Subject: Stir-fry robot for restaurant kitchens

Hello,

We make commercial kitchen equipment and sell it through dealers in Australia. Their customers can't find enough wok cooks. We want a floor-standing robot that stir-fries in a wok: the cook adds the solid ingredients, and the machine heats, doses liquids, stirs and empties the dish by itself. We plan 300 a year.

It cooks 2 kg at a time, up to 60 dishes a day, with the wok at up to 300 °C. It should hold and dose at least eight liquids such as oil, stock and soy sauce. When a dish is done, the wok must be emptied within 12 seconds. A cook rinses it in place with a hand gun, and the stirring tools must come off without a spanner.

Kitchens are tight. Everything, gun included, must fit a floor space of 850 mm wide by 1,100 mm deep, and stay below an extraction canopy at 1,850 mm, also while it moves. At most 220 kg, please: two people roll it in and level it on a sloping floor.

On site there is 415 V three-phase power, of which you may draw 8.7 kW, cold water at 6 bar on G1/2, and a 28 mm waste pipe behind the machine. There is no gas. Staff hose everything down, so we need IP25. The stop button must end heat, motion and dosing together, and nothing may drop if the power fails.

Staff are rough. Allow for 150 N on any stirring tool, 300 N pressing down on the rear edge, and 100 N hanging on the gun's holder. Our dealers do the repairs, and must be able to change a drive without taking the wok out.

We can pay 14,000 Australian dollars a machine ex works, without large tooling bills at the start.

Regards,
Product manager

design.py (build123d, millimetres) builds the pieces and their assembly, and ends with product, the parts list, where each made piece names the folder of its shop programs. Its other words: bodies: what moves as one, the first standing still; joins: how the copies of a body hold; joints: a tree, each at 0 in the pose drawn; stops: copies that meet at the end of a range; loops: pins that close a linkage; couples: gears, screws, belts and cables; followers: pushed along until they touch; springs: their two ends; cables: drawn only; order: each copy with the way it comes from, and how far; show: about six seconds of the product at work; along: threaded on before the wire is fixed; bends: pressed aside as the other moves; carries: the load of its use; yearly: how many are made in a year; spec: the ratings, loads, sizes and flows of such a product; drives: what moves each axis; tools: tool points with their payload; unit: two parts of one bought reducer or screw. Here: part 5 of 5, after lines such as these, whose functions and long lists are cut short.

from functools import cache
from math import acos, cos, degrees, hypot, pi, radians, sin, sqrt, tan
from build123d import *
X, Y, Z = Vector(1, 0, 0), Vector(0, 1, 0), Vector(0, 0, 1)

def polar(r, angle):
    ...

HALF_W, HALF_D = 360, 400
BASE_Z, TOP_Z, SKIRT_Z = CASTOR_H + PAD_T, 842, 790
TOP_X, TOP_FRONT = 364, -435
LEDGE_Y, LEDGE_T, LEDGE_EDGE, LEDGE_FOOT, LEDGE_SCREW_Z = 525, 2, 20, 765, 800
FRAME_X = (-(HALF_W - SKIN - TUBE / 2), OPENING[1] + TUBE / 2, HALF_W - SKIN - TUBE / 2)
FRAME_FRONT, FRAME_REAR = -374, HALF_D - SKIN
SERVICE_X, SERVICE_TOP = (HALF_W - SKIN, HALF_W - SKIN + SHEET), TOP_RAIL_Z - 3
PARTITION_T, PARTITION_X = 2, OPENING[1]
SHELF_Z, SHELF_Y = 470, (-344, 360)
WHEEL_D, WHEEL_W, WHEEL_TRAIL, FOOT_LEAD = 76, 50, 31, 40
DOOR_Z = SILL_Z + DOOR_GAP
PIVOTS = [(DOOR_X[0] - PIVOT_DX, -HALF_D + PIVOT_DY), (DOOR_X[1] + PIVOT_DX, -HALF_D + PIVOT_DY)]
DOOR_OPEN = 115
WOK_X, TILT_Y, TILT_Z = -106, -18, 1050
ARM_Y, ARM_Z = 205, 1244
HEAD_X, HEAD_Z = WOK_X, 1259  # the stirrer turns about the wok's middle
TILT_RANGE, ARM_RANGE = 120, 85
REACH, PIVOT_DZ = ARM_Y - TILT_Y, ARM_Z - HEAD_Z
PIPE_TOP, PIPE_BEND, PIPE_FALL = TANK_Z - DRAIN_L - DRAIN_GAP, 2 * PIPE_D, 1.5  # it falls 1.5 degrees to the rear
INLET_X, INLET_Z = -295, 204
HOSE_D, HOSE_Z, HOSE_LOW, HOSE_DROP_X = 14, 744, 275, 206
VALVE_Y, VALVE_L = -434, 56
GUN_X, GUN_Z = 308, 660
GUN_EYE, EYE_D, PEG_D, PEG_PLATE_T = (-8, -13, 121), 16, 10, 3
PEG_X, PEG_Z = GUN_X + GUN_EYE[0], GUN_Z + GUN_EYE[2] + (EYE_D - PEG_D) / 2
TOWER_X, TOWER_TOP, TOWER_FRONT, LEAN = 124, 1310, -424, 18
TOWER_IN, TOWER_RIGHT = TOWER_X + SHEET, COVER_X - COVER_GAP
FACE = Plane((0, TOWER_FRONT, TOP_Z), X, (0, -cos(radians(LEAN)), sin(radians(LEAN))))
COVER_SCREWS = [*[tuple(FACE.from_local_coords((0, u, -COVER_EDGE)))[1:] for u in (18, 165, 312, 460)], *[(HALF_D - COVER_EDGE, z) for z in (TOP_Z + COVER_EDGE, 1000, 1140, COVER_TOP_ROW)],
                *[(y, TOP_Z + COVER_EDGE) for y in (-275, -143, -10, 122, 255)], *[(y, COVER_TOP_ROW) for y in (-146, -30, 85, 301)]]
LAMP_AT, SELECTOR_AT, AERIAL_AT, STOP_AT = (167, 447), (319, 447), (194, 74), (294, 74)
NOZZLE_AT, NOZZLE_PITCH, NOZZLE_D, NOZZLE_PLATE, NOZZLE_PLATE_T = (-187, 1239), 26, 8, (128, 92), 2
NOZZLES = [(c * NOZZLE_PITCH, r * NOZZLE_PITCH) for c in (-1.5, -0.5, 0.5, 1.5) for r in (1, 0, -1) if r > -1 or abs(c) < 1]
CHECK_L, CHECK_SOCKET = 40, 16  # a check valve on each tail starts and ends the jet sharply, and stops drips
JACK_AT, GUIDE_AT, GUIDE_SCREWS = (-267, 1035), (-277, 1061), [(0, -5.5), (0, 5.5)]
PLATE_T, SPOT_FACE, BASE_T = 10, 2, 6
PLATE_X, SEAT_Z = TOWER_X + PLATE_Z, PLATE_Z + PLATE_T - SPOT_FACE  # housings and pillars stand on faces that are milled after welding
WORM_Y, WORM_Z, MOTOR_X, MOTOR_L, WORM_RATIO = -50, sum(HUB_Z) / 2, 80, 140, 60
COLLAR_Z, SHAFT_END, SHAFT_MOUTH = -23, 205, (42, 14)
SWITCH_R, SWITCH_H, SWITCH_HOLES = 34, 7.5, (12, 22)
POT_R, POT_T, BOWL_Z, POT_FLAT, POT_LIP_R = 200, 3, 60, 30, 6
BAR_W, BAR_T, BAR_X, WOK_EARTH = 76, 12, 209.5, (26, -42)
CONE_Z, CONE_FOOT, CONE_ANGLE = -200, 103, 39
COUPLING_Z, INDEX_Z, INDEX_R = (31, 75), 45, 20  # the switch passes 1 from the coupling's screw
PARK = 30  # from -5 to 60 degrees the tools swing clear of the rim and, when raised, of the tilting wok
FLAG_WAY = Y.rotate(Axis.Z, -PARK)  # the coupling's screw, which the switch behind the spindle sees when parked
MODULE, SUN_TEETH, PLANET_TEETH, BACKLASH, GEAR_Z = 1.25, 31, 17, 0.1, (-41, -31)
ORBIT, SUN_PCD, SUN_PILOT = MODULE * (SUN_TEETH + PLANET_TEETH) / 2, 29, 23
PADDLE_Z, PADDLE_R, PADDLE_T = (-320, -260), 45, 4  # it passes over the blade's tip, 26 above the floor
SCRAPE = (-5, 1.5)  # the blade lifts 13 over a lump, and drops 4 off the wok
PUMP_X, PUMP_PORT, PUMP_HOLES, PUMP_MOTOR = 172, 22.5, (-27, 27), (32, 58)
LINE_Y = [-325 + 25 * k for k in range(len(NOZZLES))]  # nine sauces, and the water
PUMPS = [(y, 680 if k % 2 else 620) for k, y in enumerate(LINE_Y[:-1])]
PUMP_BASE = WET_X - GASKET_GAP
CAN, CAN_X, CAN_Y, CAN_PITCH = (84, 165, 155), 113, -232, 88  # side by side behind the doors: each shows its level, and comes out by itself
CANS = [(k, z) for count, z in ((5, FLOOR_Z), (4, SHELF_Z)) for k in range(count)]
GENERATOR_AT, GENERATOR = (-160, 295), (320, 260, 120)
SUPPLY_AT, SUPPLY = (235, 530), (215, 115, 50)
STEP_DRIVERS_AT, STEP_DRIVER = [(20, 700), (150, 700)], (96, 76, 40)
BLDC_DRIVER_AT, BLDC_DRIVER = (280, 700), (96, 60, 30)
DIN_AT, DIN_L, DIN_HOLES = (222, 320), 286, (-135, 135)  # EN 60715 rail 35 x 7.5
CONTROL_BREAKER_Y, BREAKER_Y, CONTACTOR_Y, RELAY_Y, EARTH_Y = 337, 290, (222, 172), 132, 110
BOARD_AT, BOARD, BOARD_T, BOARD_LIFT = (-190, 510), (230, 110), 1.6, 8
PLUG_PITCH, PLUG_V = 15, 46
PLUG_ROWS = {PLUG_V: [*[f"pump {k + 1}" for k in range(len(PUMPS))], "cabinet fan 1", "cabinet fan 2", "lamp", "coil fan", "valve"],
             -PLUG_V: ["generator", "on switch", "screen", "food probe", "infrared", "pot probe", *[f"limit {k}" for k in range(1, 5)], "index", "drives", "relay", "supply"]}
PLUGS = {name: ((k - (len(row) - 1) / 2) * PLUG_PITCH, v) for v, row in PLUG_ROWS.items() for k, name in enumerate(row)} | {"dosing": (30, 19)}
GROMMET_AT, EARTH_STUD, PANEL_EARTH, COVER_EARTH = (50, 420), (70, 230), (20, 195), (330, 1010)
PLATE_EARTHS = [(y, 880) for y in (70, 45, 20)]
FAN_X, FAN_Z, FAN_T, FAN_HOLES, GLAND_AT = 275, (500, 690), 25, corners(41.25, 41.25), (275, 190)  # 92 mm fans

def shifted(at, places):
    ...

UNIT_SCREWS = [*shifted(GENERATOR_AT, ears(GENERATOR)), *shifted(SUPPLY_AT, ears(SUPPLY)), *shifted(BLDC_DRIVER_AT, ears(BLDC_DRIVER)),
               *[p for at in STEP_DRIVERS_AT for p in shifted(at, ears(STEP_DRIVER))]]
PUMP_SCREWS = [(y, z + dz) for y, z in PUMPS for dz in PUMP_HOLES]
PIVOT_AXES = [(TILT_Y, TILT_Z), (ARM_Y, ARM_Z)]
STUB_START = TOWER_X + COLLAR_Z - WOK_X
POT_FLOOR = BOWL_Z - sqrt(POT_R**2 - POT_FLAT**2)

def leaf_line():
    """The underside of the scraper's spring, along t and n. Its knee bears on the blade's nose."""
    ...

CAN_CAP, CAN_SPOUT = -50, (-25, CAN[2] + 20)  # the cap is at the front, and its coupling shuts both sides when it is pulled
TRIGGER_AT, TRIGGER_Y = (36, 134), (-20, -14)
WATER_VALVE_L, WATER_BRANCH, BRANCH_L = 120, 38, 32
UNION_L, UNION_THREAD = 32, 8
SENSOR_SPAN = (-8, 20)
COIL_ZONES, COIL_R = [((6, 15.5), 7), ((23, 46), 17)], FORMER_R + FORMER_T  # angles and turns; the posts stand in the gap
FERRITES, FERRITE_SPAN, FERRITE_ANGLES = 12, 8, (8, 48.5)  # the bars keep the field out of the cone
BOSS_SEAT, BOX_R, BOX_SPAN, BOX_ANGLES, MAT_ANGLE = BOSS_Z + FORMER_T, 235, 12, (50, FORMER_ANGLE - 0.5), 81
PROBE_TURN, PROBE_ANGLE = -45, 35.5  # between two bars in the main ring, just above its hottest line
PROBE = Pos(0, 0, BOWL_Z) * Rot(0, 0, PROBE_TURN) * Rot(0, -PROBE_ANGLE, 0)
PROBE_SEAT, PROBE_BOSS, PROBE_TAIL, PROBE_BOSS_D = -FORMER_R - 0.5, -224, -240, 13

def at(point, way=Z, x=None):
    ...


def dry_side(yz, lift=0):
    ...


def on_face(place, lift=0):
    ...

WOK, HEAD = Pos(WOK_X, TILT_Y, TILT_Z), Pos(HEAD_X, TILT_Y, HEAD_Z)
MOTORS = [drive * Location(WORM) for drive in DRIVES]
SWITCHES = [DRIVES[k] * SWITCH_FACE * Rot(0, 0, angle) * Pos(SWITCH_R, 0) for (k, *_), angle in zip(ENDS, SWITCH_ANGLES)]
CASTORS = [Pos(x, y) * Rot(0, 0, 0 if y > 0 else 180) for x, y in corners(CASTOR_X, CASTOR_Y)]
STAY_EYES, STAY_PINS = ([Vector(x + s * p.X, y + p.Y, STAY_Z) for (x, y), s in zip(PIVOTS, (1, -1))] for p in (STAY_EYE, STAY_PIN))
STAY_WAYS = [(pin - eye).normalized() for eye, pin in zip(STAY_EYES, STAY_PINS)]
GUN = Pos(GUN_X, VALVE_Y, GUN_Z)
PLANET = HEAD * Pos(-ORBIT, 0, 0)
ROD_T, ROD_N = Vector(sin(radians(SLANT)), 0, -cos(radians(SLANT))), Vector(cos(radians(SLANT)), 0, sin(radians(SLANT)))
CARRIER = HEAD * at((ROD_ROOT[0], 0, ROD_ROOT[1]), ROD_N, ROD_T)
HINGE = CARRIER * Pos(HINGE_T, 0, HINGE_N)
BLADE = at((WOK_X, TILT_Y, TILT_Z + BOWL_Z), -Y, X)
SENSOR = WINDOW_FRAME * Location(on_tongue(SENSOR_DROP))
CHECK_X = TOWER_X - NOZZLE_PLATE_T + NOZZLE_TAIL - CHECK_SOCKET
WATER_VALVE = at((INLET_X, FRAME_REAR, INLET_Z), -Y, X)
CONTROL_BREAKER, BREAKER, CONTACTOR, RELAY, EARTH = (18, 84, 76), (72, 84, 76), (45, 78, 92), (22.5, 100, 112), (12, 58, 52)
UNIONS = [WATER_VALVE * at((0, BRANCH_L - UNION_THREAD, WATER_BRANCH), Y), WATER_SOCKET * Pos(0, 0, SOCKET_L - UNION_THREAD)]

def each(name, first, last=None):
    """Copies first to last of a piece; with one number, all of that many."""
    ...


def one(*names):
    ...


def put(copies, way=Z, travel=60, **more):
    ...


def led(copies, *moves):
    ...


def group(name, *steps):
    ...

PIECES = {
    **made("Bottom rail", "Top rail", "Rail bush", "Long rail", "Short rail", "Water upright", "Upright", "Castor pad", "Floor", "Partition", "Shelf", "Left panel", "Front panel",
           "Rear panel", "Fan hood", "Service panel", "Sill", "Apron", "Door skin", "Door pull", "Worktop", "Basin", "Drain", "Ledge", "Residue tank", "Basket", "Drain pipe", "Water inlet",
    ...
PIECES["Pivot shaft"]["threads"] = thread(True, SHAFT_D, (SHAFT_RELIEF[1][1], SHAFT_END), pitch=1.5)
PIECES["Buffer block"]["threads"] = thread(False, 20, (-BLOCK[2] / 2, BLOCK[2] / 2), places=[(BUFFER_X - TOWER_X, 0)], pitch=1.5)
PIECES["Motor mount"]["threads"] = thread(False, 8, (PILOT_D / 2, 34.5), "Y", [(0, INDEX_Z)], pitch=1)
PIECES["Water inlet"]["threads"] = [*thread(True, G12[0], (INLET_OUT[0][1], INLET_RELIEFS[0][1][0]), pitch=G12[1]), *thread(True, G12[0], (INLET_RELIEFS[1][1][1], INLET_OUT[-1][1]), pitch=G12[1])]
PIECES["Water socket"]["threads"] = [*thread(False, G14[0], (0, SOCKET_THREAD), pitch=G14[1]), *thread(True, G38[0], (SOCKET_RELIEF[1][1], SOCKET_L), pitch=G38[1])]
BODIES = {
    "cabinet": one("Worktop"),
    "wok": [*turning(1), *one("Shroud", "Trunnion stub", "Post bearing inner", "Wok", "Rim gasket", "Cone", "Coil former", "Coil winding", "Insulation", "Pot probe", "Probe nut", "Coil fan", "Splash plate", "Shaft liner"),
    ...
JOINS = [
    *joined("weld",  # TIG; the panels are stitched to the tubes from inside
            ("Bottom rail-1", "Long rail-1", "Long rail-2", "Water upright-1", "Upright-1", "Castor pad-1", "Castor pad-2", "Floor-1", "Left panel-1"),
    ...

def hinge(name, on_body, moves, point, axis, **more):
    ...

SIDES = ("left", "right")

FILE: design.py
JOINTS = [
    hinge("tilt", "cabinet", "wok", WOK.position, X, range=[0, TILT_RANGE], after={"arm": ARM_RANGE}),
    hinge("arm", "cabinet", "arm", (HEAD_X, ARM_Y, ARM_Z), -X, range=[0, ARM_RANGE], after={"stir": PARK}),
    hinge("stir", "arm", "stirrer", HEAD.position, Z),
    hinge("planet", "stirrer", "paddle", PLANET.position, Z),
    hinge("scrape", "stirrer", "blade", HINGE.position, -Y, range=list(SCRAPE)),
    hinge("tilt rotor", "cabinet", "tilt rotor", MOTORS[0].position, -Y),
    hinge("arm rotor", "cabinet", "arm rotor", MOTORS[1].position, -Z),
    hinge("left door", "cabinet", "left door", (*PIVOTS[0], DOOR_Z), -Z, range=[0, DOOR_OPEN], holds_by=["Door catch-1", "Door liner-1"]),
    hinge("right door", "cabinet", "right door", (*PIVOTS[1], DOOR_Z), Z, range=[0, DOOR_OPEN], holds_by=["Door catch-1", "Door liner-2"]),
    *[hinge(f"{side} stay", f"{side} door", f"{side} stay", eye, Z) for side, eye in zip(SIDES, STAY_EYES)],
    hinge("trigger", "cabinet", "trigger", (GUN * Pos(TRIGGER_AT[0], TRIGGER_Y[0], TRIGGER_AT[1])).position, Y, range=[0, 6], holds_by="hand"),  # its valve and spring are inside the gun
    *[hinge(f"wheel {k + 1}", "cabinet", f"wheel {k + 1}", (c * Pos(0, -WHEEL_TRAIL, WHEEL_D / 2)).position, X) for k, c in enumerate(CASTORS)],  # the forks also swivel
]


def pivot_drive(k):
    pair, four = (2 * k - 1, 2 * k), (4 * k - 3, 4 * k)
    along = (-Y, -Z)[k - 1]
    return [
        group(f"housing {k}", f"Bearing housing-{k}", put([f"Pivot bearing outer-{pair[0]}", f"Pivot bearing inner-{pair[0]}"], -X, 40), put(f"Shaft seal-{k}", -X, 20),
              put(f"Bearing spacer-{k}", X, 90), put([f"Pivot bearing outer-{pair[1]}", f"Pivot bearing inner-{pair[1]}"], X, 30)),
        group(f"switch plate {k}", f"Switch plate-{k}", put(each("End stop", 2 * k - 1, k + 1), X)),
        group(f"gearbox {k}", {"put": [f"Gearbox case-{k}", f"Worm wheel-{k}", f"Worm-{k}"]}, put([f"Stepper motor-{k}", f"Stepper rotor-{k}"], along),
              put(each("Motor screw", *four), along, 160), put(f"@switch plate {k}", X), put(each("Plate screw", *pair), X), put(each("Limit switch", *pair), X), put(each("Switch screw", *four), X),
              put(f"Gearbox flange-{k}", -X), put(each("Gearbox bolt", *four), -X)),
        put(f"@housing {k}", X, 300), put(each("Housing bolt", *four), X, 300), put(each("Pillar", *four), X, 300), put(f"@gearbox {k}", X, 300), put(each("Pillar screw", *four), X, 300),
    ]


OUT, SENSOR_BACK, PROBE_UP = FACE.z_dir, Plane(SENSOR).z_dir, Plane(PROBE).z_dir
ORDER = [
    group("sill", "Sill-1", put(each("Pivot nut", 2))),
    group("apron", "Apron-1", put(each("Pivot nut", 3, 4), -Z), put(each("Clip nut", 6), Y)),
    group("floor", "Floor-1", put(each("Catch nut", 2), -Z), put(each("Filter nut", 2)), put(each("Stay lug", 2))),
    group("partition", "Partition-1", put(each("Board stand-off", 6), -X), put(each("Pump nut", len(PUMP_SCREWS)), X), put(each("Unit nut", len(UNIT_SCREWS) + 2), -X), put("Drip tray-1", X)),
    group("front", "Front panel-1", put("Peg plate-1", Y)),
    group("rear", "Rear panel-1", put(each("Fan nut", 8), Y), put(each("Fan hood", 2), Y)),
    *[group(name, f"{piece}-1", put(f"Panel stud-{k}", X), put(f"Stud nut-{k}", -X)) for k, name, piece in ((1, "service panel", "Service panel"), (2, "tower cover", "Tower cover"))],
    *[group(f"rail {k}", f"Top rail-{k}", put(each("Rail bush", 2 * k - 1, 2 * k), Z, 40)) for k in (1, 2, 3)],
    {"put": ["Long rail-1"]}, put("Bottom rail-1", -X), put("Bottom rail-2", X), put("Long rail-2", Y), put(each("Short rail", 2), X), put("Bottom rail-3", X),
    put(each("Castor pad", 4), -Z), put(["Water upright-1", *each("Upright", 5)]), put("@floor", Z, 700), put("@partition", Z, 700), put("Long rail-4", -Y), put(["@rail 1", "@rail 2", "@rail 3"]),
    put(["Long rail-3", *each("Short rail", 3, 4)]), put(each("Rivet nut", 8), X), put(each("Rivet nut", 9, 11), Y),
    put("Shelf-1", -X, 600), put("Left panel-1", -X), put("Water socket-1", -Y, 100), put("@front", -Y), put("@sill", -Y), put("@apron", -Y), put("@rear", Y),
    *[put([f"Castor fork-{k}", f"Castor wheel-{k}", f"Levelling foot-{k}"], -Z) for k in range(1, 5)], put(each("Castor bolt", 16), -Z, 110),
    put("Pipe grommet-1", Y), put("Lead grommet-1", X), put("Water inlet-1", Y), put("Water valve-1", -Y), put("Hose union-1"), led("Hose union-2", Y * 40, X * 60), put("Mains gland-1", Y), put("Gland nut-1", -Y),
    put("Earth stud-1", -X), put("Earth nut-1", X), put(each("Cabinet fan", 2), -Y), put(each("Fan screw", 8), -Y),
    *[led(each(name, len(PUMPS)), -X * 80, -Z * 40, -Y * 350) for name in ("Pump gasket", "Pump")], put(each("Pump screw", len(PUMP_SCREWS)), -X),
    *[led(copies, -Z * 40, X * 200) for copies in ("Air filter-1", "Filter tray-1", each("Filter screw", 2))],
    put([*one("Induction generator", "Power supply", "Stirrer driver", "DIN rail", "Controller board"), *each("Stepper driver", 2)], X, 200),
    put([*each("Unit screw", len(UNIT_SCREWS)), *each("Rail screw", 2), *each("Board screw", 6)], X, 200),
    put([*one("Breaker", "Control breaker", "Safety relay", "Earth terminal"), *each("Contactor", 2)], X, 200),
    put("Drain pipe-1", -Y.rotate(Axis.X, -PIPE_FALL), 900), put("Drain sleeve-1"), put("Sleeve clip-1"), put("Sleeve clip-2"),
    led(each("Sauce can", 5), Z * 20, -Y * 300), led(each("Sauce can", 6, 9), Z * 5, -Y * 300),
    put("Door catch-1"), put(each("Catch screw", 2)),
    *[group(f"door {k}", f"Door skin-{k}", put(f"Door liner-{k}", Y), put(f"Door pull-{k}"), put(f"Door bush-{k}", -Z), put(f"Door bush-{k + 2}"),
            put(f"Stay lug-{k + 2}", Y), put(f"Door stay-{k}", -Z), put(f"Stay screw-{k + 2}", -Z)) for k in (1, 2)],
    put(["@door 1", "@door 2"], -Y), put(each("Pivot screw", 2), -Z), put(each("Pivot screw", 3, 4)), led(each("Stay screw", 2), Z * 525, Y * 200, Z * 200),
    put(one("Angle valve", "Rinse hose", "Gun inlet", "Gun body", "Gun nozzle", "Gun trigger"), -Y), put(each("Hose clip", 3), -Y), put(each("Clip screw", 6), -Y), put("Gun peg-1", -Y, 80), led("Peg screw-1", Y * 80, X * 120),
    group("wrap", "Tower wrap-1", put(each("Rack nut", 4), -Z), put("Air stub-1", Y)),
    group("cover frame", "Cover frame-1", put(each("Cover stand-off", len(COVER_SCREWS)), -X)),
    group("drive frame", "Base plate-1", put("Drive plate-1"), put(each("Gusset", 2), X), put(each("Earth screw", 3), X), put(each("Foam ring", 2), -X)),
    group("sensor panel", "Sensor panel-1", put(each("Sensor stud", 2), -X), put("Sensor window-1", X)),
    group("wall", "Tower wall-1", put(each("Nozzle nut", 4), X), put("Hook-1", -X)),
    group("nozzles", "Nozzle plate-1", put(each("Nozzle", 10), -X)),
    group("basin", "Basin-1", put("Basin side-1", -X), put("Basin side-2", X), put("Residue tank-1", -Z), put("Tank side-1", -X), put("Tank side-2", X), put("Drain-1", -Z)),
    group("sensor", "Sensor bracket-1", put("Infrared sensor-1", SENSOR_BACK), put("Sensor nut-1", -SENSOR_BACK, 20), put("Sensor nut-2", SENSOR_BACK)),
    group("top", "Worktop-1", put("@basin", -Z), put("@wall"), put("@wrap", X, 260), put(each("Spacer", 5, 6), X, 260), put("@drive frame", X, 260), put("@cover frame", X),
          put("Vent plug-1", Y), put("@nozzles", -X), put(each("Nozzle screw", 4), -X, 80), put("@sensor panel", -X), put(each("Sensor stud nut", 2), X, 260),
          led("@sensor", X * 60, -Z * 50, X * 200), put("Cable guide-1", X, 260), put(each("Wall screw", 4), -X),
          put("Probe socket-1", -X), put("Socket nut-1", X, 260), put(one("Screen", "Screen glass"), OUT), put(each("Screen nut", 4), -OUT), put("Stop guard-1", OUT),
          put(one("Lamp", "On switch", "Aerial", "Stop button"), OUT, 100), put(each("Panel nut", 4), -OUT, 50), put(each("Check valve", 10), X, 260)),
    led("@top", Z * 230), group("basket", "Basket-1", put("Basket handle-1")), put("@basket", Z, 180),
    *[led(each(name, 4), Z * 50, X * 200) for name in ("Base washer", "Base bolt")], led("Edge guard-1", Z * 40, X * 150), *pivot_drive(1), *pivot_drive(2),
    put("Buffer block-1", -X), put(each("Block screw", 2), -X), put("Buffer-1", -Z, 120), put("Buffer nut-1", Z, 90),
    group("coil", {"put": [*one("Coil former", "Coil winding"), *each("Ferrite", FERRITES)]}, put("Pot probe-1", PROBE_UP), put("Probe nut-1", -PROBE_UP), put(each("Coil post", 4), -Z), put(each("Former screw", 4))),
    group("heater", "Cone-1", put(each("Splash nut", 4)), put("Coil fan-1"), put(each("Coil fan screw", 4), -Z), put(each("Coil fan nut", 4)), put("@coil", Z, 150),
          put(each("Post screw", 4), -Z), put("Insulation-1", Z, 150)),
    group("pot", "Wok-1", put(each("Wok tie", 6), -Z)),
    group("wok", "Shroud ring-1", put(each("Trunnion bar", 2)), put("Shroud ring-2"), put("Shroud-1", Z, 220), put("Trunnion stub-1", X), put("Pivot shaft-1", X), put("Shaft liner-1", -X, 250),
          put("Pivot key-1", -Z), put("Earth screw-4", -X), put("Rim gasket-1"), put("@pot", Z, 270), put(each("Tie nut", 6), -Z), put("@heater", -Z, 140), put(each("Cone nut", 6), -Z)),
    put("@wok", -X, 260), put("Cam-1", X), put("Lock nut-1", X),
    *[led(copies, -Z * 20, -Y * 270, Z * 50, -Y * 400) for copies in (each("Spacer", 7, 10), "Splash plate-1", each("Splash screw", 4))],
    group("lid", "Bearing lid-1", put("Post seal-1", X)),
    group("post", "Post-1", put("Grease nipple-1", -X), put(one("Post bearing outer", "Post bearing inner"), X), put("@lid", X), put(each("Lid screw", 2), -X)),
    put("Post shim-1"), put("@post", -X), put(each("Post washer", 2), Z, 20), put(each("Post bolt", 2), Z, 70),
    group("paddle", "Paddle stem-1", put("Paddle-1", -Z)),
    group("blade", "Scraper blade-1", put("Blade boss-1", Y), put("Blade bush-1", -Y), put("Blade bush-2", Y), put("Scraper lip-1", Y), put(each("Lip screw", 3), Y)),
    group("hub", "Stirrer hub-1", put("Stirrer rod-1", X), put("Planet quill-1", -Z), put(["Planet bearing outer-2", "Planet bearing inner-2"]), put("Planet shaft-1", Z, 140),
          put(["Planet bearing outer-1", "Planet bearing inner-1"], -Z), put("Planet clip-1", -Z), put("Planet seal-1", -Z)),
    group("motor", "Motor mount-1", put(one("Stirrer motor", "Stirrer motor shaft")), put(each("Gearmotor screw", 4), -Z, 80), put("Index switch-1", Y), put("Index nut-1", Y)),
    group("cover", "Arm cover-1", put("Arm back-1", Y + Z, 300)),
    group("head", "Spindle housing-1", put(["Spindle bearing outer-1", "Spindle bearing inner-1"]), put("Spindle-1", Z, 120), put(["Spindle bearing outer-2", "Spindle bearing inner-2"]), put("Circlip-1"),
          put("Sun gear-1", -Z), put(each("Sun screw", 4), -Z), put("Face seal-1", -Z), put("Hub key-1", X), led("Coupling key-1", X * 5, Z * 40), put("Coupling-1"), put("Coupling screw-1", FLAG_WAY),
          put("@hub", -Z), put("Hub washer-1", -Z), put("Spring washer-1", -Z), put("Hub screw-1", -Z), put("Arm chassis-1", Z, 80), put("@motor", Z, 80), put(each("Mount screw", 4), Z, 250)),
    group("arm", "Arm tube-1", put("Pivot shaft-2", X), put("Stop lever-1", X, 260), put("Tube closer-1", -X, 110), put("Saddle-1"), put("Tube cap-1", -X), put("Pivot key-2", Y)),
    put("@arm", -X, 260), put("Cam-2", X), put("Lock nut-2", X),
    group("tools", "@head", put("@paddle", -Z), put("Cross pin-1", Y), *[put(copies, ROD_N) for copies in (each("Ring dowel", 2), "Blade carrier-1", "Scraper spring-1", each("Rod washer", 2), each("Rod screw", 2))],
          put("@blade", ROD_T), put("Blade pin-1", -Y, 80)),
    put("@tools", Z, 400), put(each("Saddle screw", 4)), put("@cover", Z, 340), put(each("Arm screw", 2), -X), put(each("Arm screw", 3, 4), X),
    put("Ledge-1", Y), put(each("Ledge screw", 3), Y, 20),
    put("Cover gasket-1", X), group("rack", "Rack-1", put(each("Tub clip", 4))), put(each("Spacer", 4)), put("@rack"), put(each("Rack screw", 4)), put(each("Tub", 4), Z, 100),
    led("@tower cover", X * 5, -Z * 25, X * 60), led("@service panel", -Z * 35, X * 60), put([*each("Service screw", 8), *each("Cover screw", len(COVER_SCREWS))], X),
]

# ---- Cables and hoses

BEND, HOSE = 3.5, 8  # bend radius in diameters; PE tube 8 x 6, and soft PU 8 x 5 at the cans. A tube goes into the push-fit port of its pump or valve, but is drawn up to it
POWER, SIGNAL, EARTH_WIRE, PE_TUBE, BRAIDED, LITZ_LEAD = "black rubber", "grey rubber", "#9bb52a rubber", "white plastic", "#2b6484 rubber", "#b5482f rubber"


def cable(d, finish, *corners):
    """Straight runs with round bends. A corner is a point of the cabinet, or (body, point)."""
    bodies, points = zip(*[(c[0], Vector(c[1])) if isinstance(c[0] if isinstance(c, tuple) else None, str) else ("cabinet", Vector(c)) for c in corners])
    ways = [(b - a).normalized() for a, b in zip(points, points[1:])]
    through = [(bodies[0], points[0], ways[0])]
    for body, point, before, after in zip(bodies[1:], points[1:], ways, ways[1:]):
        reach = BEND * d * tan(radians(before.get_angle(after)) / 2)
        through += [(body, point - before * reach, before), (body, point + after * reach, after)] if reach > 0.05 else [(body, point, after)]
    through.append((bodies[-1], points[-1], ways[-1]))
    return {"d": d, "finish": finish, "through": [[body, list(point), list(way)] for body, point, way in through]}


def lead_out(place, point, way, length):
    """A terminal, and the first corner of its lead."""
    return [(place * Pos(Vector(point) + Vector(way) * step)).position for step in (0, length)]


def strip(place, size, u, rise):
    """On the terminal strip of a boxed unit."""
    return lead_out(dry_side(place), (u, size[1] / 2 + 10, size[2] - 12), Y, rise)


def clamp(y, size, u, rise, depth=30):
    """On top of a device on the rail; under it if the lead falls."""
    return lead_out(dry_side((y, DIN_AT[1])), (u, size[1] / 2 * (1 if rise > 0 else -1), depth), Y, rise)


def plug(name, x):
    return lead_out(dry_side(BOARD_AT, BOARD_LIFT + BOARD_T), (*PLUGS[name], 0), Z, x - PARTITION_X - BOARD_LIFT - BOARD_T)


def behind(place, depth, length):
    """On the back of a control."""
    return lead_out(on_face(place), (0, 0, -depth), -Z, length)[::-1]


SIGNAL_Y, POWER_Y, LOOP_X = 58, 92, 353  # the two rows that rise into the tower; the loops behind the hollow shafts
LANES = {name: 291 - 6 * k for k, name in enumerate(PLUG_ROWS[-PLUG_V][1:11])} | {"lamp": 304, "coil fan": 298}
DOWN_X = STUB_START - 4  # where the leads leave the tilt shaft, between the mat and the shaft's end
LOW_PLUGS, HIGH_PLUGS = BOARD_AT[1] - PLUG_V, BOARD_AT[1] + PLUG_V


def riser(name, z):
    """From a plug of the board up through the worktop."""
    start, corner = plug(name, LANES[name])
    return [start, corner, (corner.X, SIGNAL_Y, corner.Z), (corner.X, SIGNAL_Y, z)]


def through_shaft(body, axis, dy, dz, z, x=LOOP_X):
    """From behind a pivot shaft to its inner end; the lead twists in the bore."""
    y, level = axis[0] + dy, axis[1] + dz
    return [(x, y, z), (x, y, level), (TOWER_X + SHAFT_END - 20, y, level), (body, (TOWER_X, y, level))]


def in_wok(*points):
    return [("wok", WOK.position + Vector(p)) for p in points]


def under_coil(azimuth, radius, *angles):
    return [(*polar(radius * sin(radians(a)), azimuth), BOWL_Z - radius * cos(radians(a))) for a in angles]


def to_box(dy):
    """From the tilt shaft down into the coil's plug box."""
    x, _, z = under_coil(0, (COIL_R + BOX_R) / 2, BOX_ANGLES[1])[0]
    return in_wok((DOWN_X, dy, -4), (DOWN_X, dy, z + (DOWN_X - x) * tan(radians(BOX_ANGLES[1]))), (x, dy, z))


def in_arm(*points):
    return [("arm", HEAD.position + Vector(p)) for p in points]

def suction(pump, k, z):
    """From can k of a row, in a slack loop to the rear, along the partition and up to its pump."""
    x, spout, back = CAN_X - k * CAN_PITCH, z + CAN_SPOUT[1], CAN_Y + CAN[1] + 24 * k
    level, (y, port) = min(spout, SHELF_Z + 15) + 25 * k, PUMPS[pump]
    return cable(HOSE, PE_TUBE, (x, CAN_Y + CAN_SPOUT[0], spout), (x, back, spout), (PUMP_X, back, level), (PUMP_X, y, level), (PUMP_X, y, port - PUMP_PORT))


def to_nozzle(k):
    """From line k up through the worktop to the check valve of its nozzle."""
    y, z = sorted(shifted(NOZZLE_AT, NOZZLES))[k]
    lane = CHECK_X + CHECK_L + 39 + (z - NOZZLE_AT[1]) / 3
    return [(PUMP_X, LINE_Y[k], TOP_Z + 50), (lane, y, TILT_Z + 70), (lane, y, z), (CHECK_X + CHECK_L, y, z)]


def on_plate(k, length):
    """From an earth screw of the drive plate."""
    return lead_out(at((PLATE_X + PLATE_T + 2.75, *PLATE_EARTHS[k]), X), (0, 0, 0), Z, length)


VALVE_OUT, BRANCH = lead_out(WATER_VALVE, (0, 0, WATER_VALVE_L), Z, 35), lead_out(UNIONS[0], (0, 0, UNION_L), Z, 45)
REAR_GAP = (SHELF_Y[1] + FRAME_REAR) / 2
HOSES = [
    *[suction(pump, *can) for pump, can in enumerate(CANS)],
    *[cable(HOSE, PE_TUBE, (PUMP_X, y, z + PUMP_PORT), *to_nozzle(k)) for k, (y, z) in enumerate(PUMPS)],
    cable(HOSE, PE_TUBE, *VALVE_OUT, (INLET_X, VALVE_OUT[1].Y, 380), (PUMP_X, REAR_GAP, 380), (PUMP_X, REAR_GAP, 780), (PUMP_X, LINE_Y[-1], 780), *to_nozzle(-1)),
    cable(12, BRAIDED, *BRANCH, (INLET_X, REAR_GAP, 400), (INLET_X, REAR_GAP, HOSE_Z), (FRAME_X[0], 250, HOSE_Z), (UNIONS[1] * Pos(0, 0, UNION_L)).position),
]

TILT_AXIS, ARM_AXIS = PIVOT_AXES
DRIVER_UNITS = [*[(place, STEP_DRIVER) for place in STEP_DRIVERS_AT], (BLDC_DRIVER_AT, BLDC_DRIVER)]
WALL_LANE, MAINS_SPLIT = TOWER_IN + 13, (GLAND_AT[0], 360, GLAND_AT[1])

# Supply rails
#   415 V 3 phase, 13 A: gland, RCBO 20 A, contactor 1, induction generator 8 kW; 5 x 2.5 mm2.
#   Earth: from the terminal to the frame's stud, the service panel and the drive plate; from there to the tower's cover and, through the tilt shaft, the wok.
#   230 V, 2.5 A: RCBO, control breaker 6 A, power supply; 1.5 mm2.
#   24 V, 21 A from the power supply: 16 A through contactor 2 to the three drivers (2.5 mm2), 4 A to the board (fuse 5 A, 1 mm2).
#   Dosing rail, 24 V 3 A: from the board's fuse through the fourth pole of contactor 2 and back, for pumps and valve; 2 x 1 mm2.
#   5 V, 0.1 A: from the regulator on the board, for its logic.
# Loads and inputs
#   Tilt and arm steppers, 4 A each: stepper drivers 1 and 2, a 4 x 1 mm2 motor cable each; brake and encoder on the same driver, by a screened cable.
#   Stirrer motor, 8 A (12 A peak), its brake and its Hall sensors: stirrer driver, one hybrid cable 3 x 1.5 mm2 through the arm's hollow shaft.
#   Coil, 45 A at 25 kHz: generator, two litz leads 10 mm2 with 1 kV silicone sleeves, to the coil's plug box. With the leads of the pot probe,
#   the coil fan and the earth, sheathed in silicone for 180 C, they fill 39% of the tilt shaft's liner.
#   Nine pumps 0.3 A, water valve 0.2 A, two cabinet fans 0.25 A, coil fan 0.13 A, lamp: one low-side output of the board each, two cores.
#   Four limit switches, index switch, infrared sensor, pot probe, food probe, on switch: one input of the board each.
#   Screen 0.5 A, generator, drivers: RS-485 from the board. Aerial: coaxial lead to the screen.
#   Plugs at the board, one kind to each pin-out: JST VH 2 supply, VH 3 dosing rail; XH 2 pumps and valve, XH 3 limit and index switches, XH 4 RS-485, XH 5 pot probe;
#   PH 2 fans and lamp, PH 3 on switch and food probe, PH 4 infrared sensor, PH 5 safety relay.
#   Stop button: two channels to the safety relay, which drops both contactors: heat, drives, pumps and water stop, and the brakes close.
#   The pot probe's cut-out lies in the safety relay's supply, and does the same without the controller.
CABLES = [
    *HOSES,
    cable(12, POWER, (GLAND_AT[0], HALF_D + 27, GLAND_AT[1]), MAINS_SPLIT, *clamp(BREAKER_Y, BREAKER, 0, -88)[::-1]),
    cable(4, EARTH_WIRE, MAINS_SPLIT, (GLAND_AT[0], 250, GLAND_AT[1]), *clamp(EARTH_Y, EARTH, 0, -101, 20)[::-1]),
    cable(4, EARTH_WIRE, *clamp(EARTH_Y, EARTH, 0, 25, 20), (PARTITION_X + 35, EARTH_STUD[0], DIN_AT[1] + 54), *lead_out(dry_side(EARTH_STUD), (0, 0, 14), Z, 21)[::-1]),
    cable(4, EARTH_WIRE, *clamp(EARTH_Y, EARTH, 0, -80, 42), (260, 60, 160), (320, 60, 160), *lead_out(at((SERVICE_X[1] - 10, *PANEL_EARTH), -X), (0, 0, 0), Z, 25)[::-1]),
    cable(4, EARTH_WIRE, *clamp(EARTH_Y, EARTH, 0, 60, 42), (246, 98, 470), (246, 98, PLATE_EARTHS[0][1]), *on_plate(0, 50)[::-1]),
    cable(4, EARTH_WIRE, *on_plate(2, 25), (170, 20, 950), (190, 150, 950), (250, 280, 900), *lead_out(at((TOP_X - 10, *COVER_EARTH), -X), (0, 0, 0), Z, 30)[::-1]),
    cable(10, POWER, *clamp(BREAKER_Y, BREAKER, 8, 45), *clamp(CONTACTOR_Y[0], CONTACTOR, 0, 48)[::-1]),
    cable(10, POWER, *clamp(CONTACTOR_Y[0], CONTACTOR, 0, -45), (299, 150, 236), (299, 60, 236), (299, 60, 480), *strip(GENERATOR_AT, GENERATOR, 140, 45)[::-1]),
    cable(5, POWER, *clamp(BREAKER_Y, BREAKER, 26, 25, 15), *clamp(CONTROL_BREAKER_Y, CONTROL_BREAKER, 0, 25, 48)[::-1]),
    cable(7, POWER, *clamp(CONTROL_BREAKER_Y, CONTROL_BREAKER, 0, -30), (285, 325, 248), (285, 325, 630), *strip(SUPPLY_AT, SUPPLY, 90, 32.5)[::-1]),
    cable(7, POWER, *strip(SUPPLY_AT, SUPPLY, -50, 32.5), (285, 185, 630), (285, 185, 440), *clamp(CONTACTOR_Y[1], CONTACTOR, 0, 45)[::-1]),
    *[cable(6, POWER, *clamp(CONTACTOR_Y[1], CONTACTOR, 10 * k - 15, -25, 55), (330 + 9 * k, CONTACTOR_Y[1] + 10 * k - 15, 256), (330 + 9 * k, place[0] - 35, 680),
            (330 + 9 * k, place[0] - 35, place[1] + size[1] / 2 + 36), *strip(place, size, -35, 26)[::-1]) for k, (place, size) in enumerate(DRIVER_UNITS)],
    cable(5, POWER, *strip(SUPPLY_AT, SUPPLY, -90, 40), (229, 60, 637.5), (220, -40, 637.5), (220, -40, LOW_PLUGS), *plug("supply", 220)[::-1]),
    cable(5, POWER, *plug("dosing", 315), (315, 20, BOARD_AT[1] + PLUGS["dosing"][1]), (315, CONTACTOR_Y[1] + 15, 400), *clamp(CONTACTOR_Y[1], CONTACTOR, 15, 41, 66)[::-1]),
    *[cable(3, SIGNAL, *clamp(RELAY_Y, RELAY, 3, rise, depth), *clamp(y, CONTACTOR, -14, rise + 11, depth)[::-1]) for y, rise, depth in zip(CONTACTOR_Y, (30, 18), (66, 50))],
    cable(4, SIGNAL, *plug("relay", 218), (218, -107.5, 434), *clamp(RELAY_Y, RELAY, 0, 64, 27)[::-1]),
    cable(4, SIGNAL, *plug("generator", 299), strip(GENERATOR_AT, GENERATOR, PLUGS["generator"][0] + BOARD_AT[0] - GENERATOR_AT[0], 0)[0]),
    cable(4, SIGNAL, *plug("drives", 220), (220, -122.5, BOARD_AT[1]), (220, -55, BOARD_AT[1]), (219, -55, 792), *strip(*DRIVER_UNITS[0], -22, 44)[::-1]),
    *[cable(4, SIGNAL, *strip(*a, -12, 52), *strip(*b, -22, 800 - b[0][1] - b[1][1] / 2 - 10)[::-1]) for a, b in zip(DRIVER_UNITS, DRIVER_UNITS[1:])],
    *[cable(4, SIGNAL, *plug(f"pump {k + 1}", 264 + 6 * (k % 2)), *lead_out(dry_side((y, z), PUMP_BASE - PARTITION_X), (0, 0, PUMP_MOTOR[1]), Z, 19 + 6 * (k % 2))[::-1]) for k, (y, z) in enumerate(PUMPS)],
    cable(4, SIGNAL, *plug("valve", 229), (229, GROMMET_AT[0], HIGH_PLUGS), (229, *GROMMET_AT), (150, *GROMMET_AT), (150, 310, GROMMET_AT[1]), (INLET_X, 310, GROMMET_AT[1]),
          *lead_out(WATER_VALVE, (0, 52, 80), Y, 60)[::-1]),
    *[cable(4, SIGNAL, *plug(f"cabinet fan {k}", x), (x, 300, HIGH_PLUGS), (FAN_X + 42, 350, z), (FAN_X + 42, FRAME_REAR - FAN_T, z)) for k, x, z in ((1, 317, FAN_Z[0] + 25), (2, 312.5, FAN_Z[1] - 25))],
    # Tower
    cable(3, SIGNAL, *riser("on switch", 1250), *behind(SELECTOR_AT, 36, 25)),
    cable(6, SIGNAL, *riser("screen", 1175), (LANES["screen"], -200, 1175), *behind((290, 365), 38, 30)),
    cable(3, POWER, *behind(AERIAL_AT, 22, 25)[::-1], (215, -320, 940), *behind((215, 175), 38, 25)),
    cable(3, SIGNAL, *riser("food probe", 950), (LANES["food probe"], -200, 950), (LANES["food probe"], -345, 868), (153, -362, 868), (153, -362, 920), (153, JACK_AT[0], 990),
          *lead_out(at((TOWER_X, *JACK_AT), X), (0, 0, 16), Z, 13)[::-1]),
    cable(3, SIGNAL, *riser("lamp", 950), (LANES["lamp"], -200, 950), (LANES["lamp"], -345, 858), (WALL_LANE, -375, 858), (WALL_LANE, -375, 920), (WALL_LANE, GUIDE_AT[0], 1000),
          (WALL_LANE, GUIDE_AT[0], 1150), (LAMP_AT[0], -250, 1200), *behind(LAMP_AT, 30, 14)),
    cable(4, SIGNAL, *riser("infrared", 1290), (210, SENSOR.position.Y, 1290), *lead_out(SENSOR, (0, 0, SENSOR_SPAN[1]), Z, 12)[::-1]),
    cable(5, "yellow rubber", *clamp(RELAY_Y, RELAY, 0, 60, 85), (322, 40, 480), (322, 40, 640), (314, 40, 760), (314, 40, 875), (314, -300, 875), *behind(STOP_AT, 40, 25)),
    *[cable(3, SIGNAL, *riser(f"limit {k + 1}", 894 + 9 * k), *way, *lead_out(switch, (28, 0, SWITCH_H / 2), X, 18)[::-1])
      for k, (switch, way) in enumerate(zip(SWITCHES, ([(261, -40, 894), (322, -98, 965)], [(255, 0, 903), (318, 0, 945)], [(322, 205, 985)], [(318, 100, 985), (318, 100, 1200)])))],
    *[cable(d, finish, *strip(*DRIVER_UNITS[0], u, 34), (x, STEP_DRIVERS_AT[0][0] + u, 782), (x, STEP_DRIVERS_AT[0][0] + u, 975), (x, -270 - u, 975), *lead_out(MOTORS[0], (0, v, MOTOR_L), Z, 32)[::-1])
      for d, finish, u, x, v in ((7, POWER, 12, 274, 12), (5, SIGNAL, 22, 286, -12))],
    *[cable(d, finish, *strip(*DRIVER_UNITS[1], u, 34), (x, STEP_DRIVERS_AT[1][0] + u, 782), (x, POWER_Y, 795), (x, POWER_Y, 900), *lead_out(MOTORS[1], (0, v, MOTOR_L), Z, 60)[::-1])
      for d, finish, u, x, v in ((7, POWER, 10, 274, -12), (5, SIGNAL, 24, 286, 12))],
    # Through the tilt shaft
    *[cable(6.5, LITZ_LEAD, *strip(GENERATOR_AT, GENERATOR, u, z - 435), (x, POWER_Y, z), (x, POWER_Y, 880 + 3 * dy), *through_shaft("wok", TILT_AXIS, dy, -4, 960 + 3 * dy), *to_box(dy))
      for u, z, x, dy in ((100, 500, 299, -3.4), (88, 508, 307, 3.4))],
    cable(4, SIGNAL, *riser("pot probe", 866), (267, -5, 866), *through_shaft("wok", TILT_AXIS, -4.8, 2.4, 925, LOOP_X + 5.5),
          *in_wok((DOWN_X, -4.8, 2.4), (DOWN_X, -34, -20), *under_coil(-14, 234, 57, 49), *under_coil(-28, 235, PROBE_ANGLE), *lead_out(PROBE, (0, 3.25, PROBE_TAIL + 5), Y, 12)[::-1])),
    cable(4, SIGNAL, *riser("coil fan", 872), *through_shaft("wok", TILT_AXIS, 0, 5.8, 935, LOOP_X + 5.5),
          *in_wok((DOWN_X, 0, 5.8), (DOWN_X - 1, 44, 5.8), *under_coil(14, 234, 57, 48, 38, 28), (65, 12, CONE_Z + 14), (40, 12, CONE_Z + 14))),
    cable(3, EARTH_WIRE, *on_plate(1, 40), (230, 0, 856), (335, TILT_Y, 856), *through_shaft("wok", TILT_AXIS, 5, 2, 900, LOOP_X + 7),
          *in_wok((DOWN_X, 5, 2), (DOWN_X - 2, WOK_EARTH[0], -14), (193, *WOK_EARTH), (BAR_X - 2.75, *WOK_EARTH))),
    # Through the arm shaft
    cable(7, POWER, *strip(*DRIVER_UNITS[2], 10, 34), (316, 290, 774), (316, 240, 788), (316, POWER_Y + 8, 788), (316, POWER_Y + 8, 900), *through_shaft("arm", ARM_AXIS, 2.6, 0, 1020),
          *in_arm((-10, REACH + 2.6, PIVOT_DZ), (-10, REACH + 2.6, 60), (0, 85, 190), (0, 30, 190))),
    cable(4, SIGNAL, *riser("index", 930), *through_shaft("arm", ARM_AXIS, -3.6, 0, 1060),
          *in_arm((6, REACH - 3.6, PIVOT_DZ), (6, REACH - 3.6, INDEX_Z), (0, 100, INDEX_Z), (0, INDEX_R + 36, INDEX_Z))),
]

product = {
    "name": "Automatic stir-fry cooking robot",
    "yearly": 300,
    "pieces": PIECES,
    "bodies": BODIES,
    "joins": JOINS,
    "joints": JOINTS,
    # Pivots: 2 N m from the stepper at 300 rpm x 60 x 0.5. Stirrer: 0.48 N m x 100 x 0.8, held to the gearbox's 30 N m;
    # 2 kg of food asks about 3 N m, and the driver trips at 15.
    "drives": [{"joint": "tilt", "by": ["Stepper motor-1", "Stepper rotor-1"], "rated": 60, "peak": 100, "speed": 30, "brake": True},
               {"joint": "arm", "by": ["Stepper motor-2", "Stepper rotor-2"], "rated": 60, "peak": 100, "speed": 30, "brake": True},
               {"joint": "stir", "by": ["Stirrer motor-1", "Stirrer motor shaft-1"], "rated": 30, "peak": 45, "speed": 180, "brake": True}],
    "couples": [{"follows": "tilt rotor", "drive": "tilt", "ratio": WORM_RATIO, "between": ["Worm-1", "Worm wheel-1"], "unit": True},
                {"follows": "arm rotor", "drive": "arm", "ratio": -WORM_RATIO, "between": ["Worm-2", "Worm wheel-2"], "unit": True},
                {"follows": "planet", "drive": "stir", "ratio": SUN_TEETH / PLANET_TEETH, "between": ["Planet shaft-1", "Sun gear-1"]}],
    "followers": [{"joint": "scrape", "between": ["Scraper lip-1", "Wok-1"], "toward": 1}],
    "springs": [{"copy": "Scraper spring-1", **{end: [body, list((CARRIER * Pos(t, 0, n)).position)] for end, body, (t, n) in zip(("from", "to"), ("stirrer", "blade"), leaf_line()[1::2])}}],
    "bends": [["Scraper spring-1", "Scraper blade-1"]],
    "loops": [{"between": [f"{side} stay", "cabinet"], "type": "slot", "along": list(way), "at": list(pin), "axis": list(Z)} for side, way, pin in zip(SIDES, STAY_WAYS, STAY_PINS)],
    "stops": [{"joint": "arm", "at": ARM_RANGE, "between": ["Stop lever-1", "Buffer-1"]},
              *[{"joint": "scrape", "at": end, "between": ["Scraper blade-1", "Blade carrier-1"]} for end in SCRAPE],
              *[{"joint": f"{side} door", "at": 0, "between": [f"Door liner-{k}", "Door catch-1"]} for k, side in enumerate(SIDES, 1)],
              *[{"joint": f"{side} door", "at": DOOR_OPEN, "between": [f"Door stay-{k}", f"Stay screw-{k}"]} for k, side in enumerate(SIDES, 1)]],
    "tools": [{"on": "Wok-1", "at": [WOK_X, TILT_Y, TILT_Z + POT_FLOOR + 40], "payload_kg": 2},
              {"on": "Paddle-1", "at": [HEAD_X - ORBIT, TILT_Y, HEAD_Z + PADDLE_Z[0]], "payload_kg": 2}],
    "carries": [{"on": ["Wok-1"], "newtons": 20}],
    "cables": CABLES,
    "order": ORDER,
    "show": [{"move": {"stir": 360 + PARK}, "seconds": 2.5, "steady": True}, {"move": {"arm": ARM_RANGE}, "seconds": 1.2}, {"move": {"tilt": TILT_RANGE}, "seconds": 1.4},
             {"move": {"tilt": 0}, "seconds": 1}, {"move": {"arm": 0}, "seconds": 1}],
    "spec": {"size": [720, 960, 1570], "grams": 201000, "volts": 415, "watts": 8700, "ip": 25, "hot": {"Wok-1": 300}, "mates": [["Water inlet-1", "G1/2"]],
             "loads": [{"on": "Ledge-1", "newtons": 300, "way": list(-Z), "at": [0, LEDGE_Y - 25, TOP_Z]},
                       {"on": "Gun peg-1", "newtons": 100, "way": list(-Z), "at": [PEG_X, VALVE_Y + GUN_EYE[1], PEG_Z]},
                       {"on": "Scraper blade-1", "newtons": 150, "way": list(-Y), "at": list((BLADE * Pos(*polar(190, 35 - 90))).position)},
                       {"on": "Paddle-1", "newtons": 150, "way": list(-Y), "at": [HEAD_X - ORBIT, TILT_Y, HEAD_Z + PADDLE_Z[0] + 20]}],
             "flows": [{"of": "water", "bar": 6, "in": [INLET_X, HALF_D + 24, INLET_Z], "out": list(BRANCH[0] - Z * 2), "bore": 8},
                       {"of": "water", "bar": 6, "in": [INLET_X, HALF_D + 24, INLET_Z], "out": list(VALVE_OUT[0] + Y * 2), "bore": 3},
                       {"of": "water", "bar": 6, "in": list((UNIONS[1] * Pos(0, 0, UNION_L - 2)).position), "out": [GUN_X, VALVE_Y, GUN_Z + 20], "bore": 8}]},
}
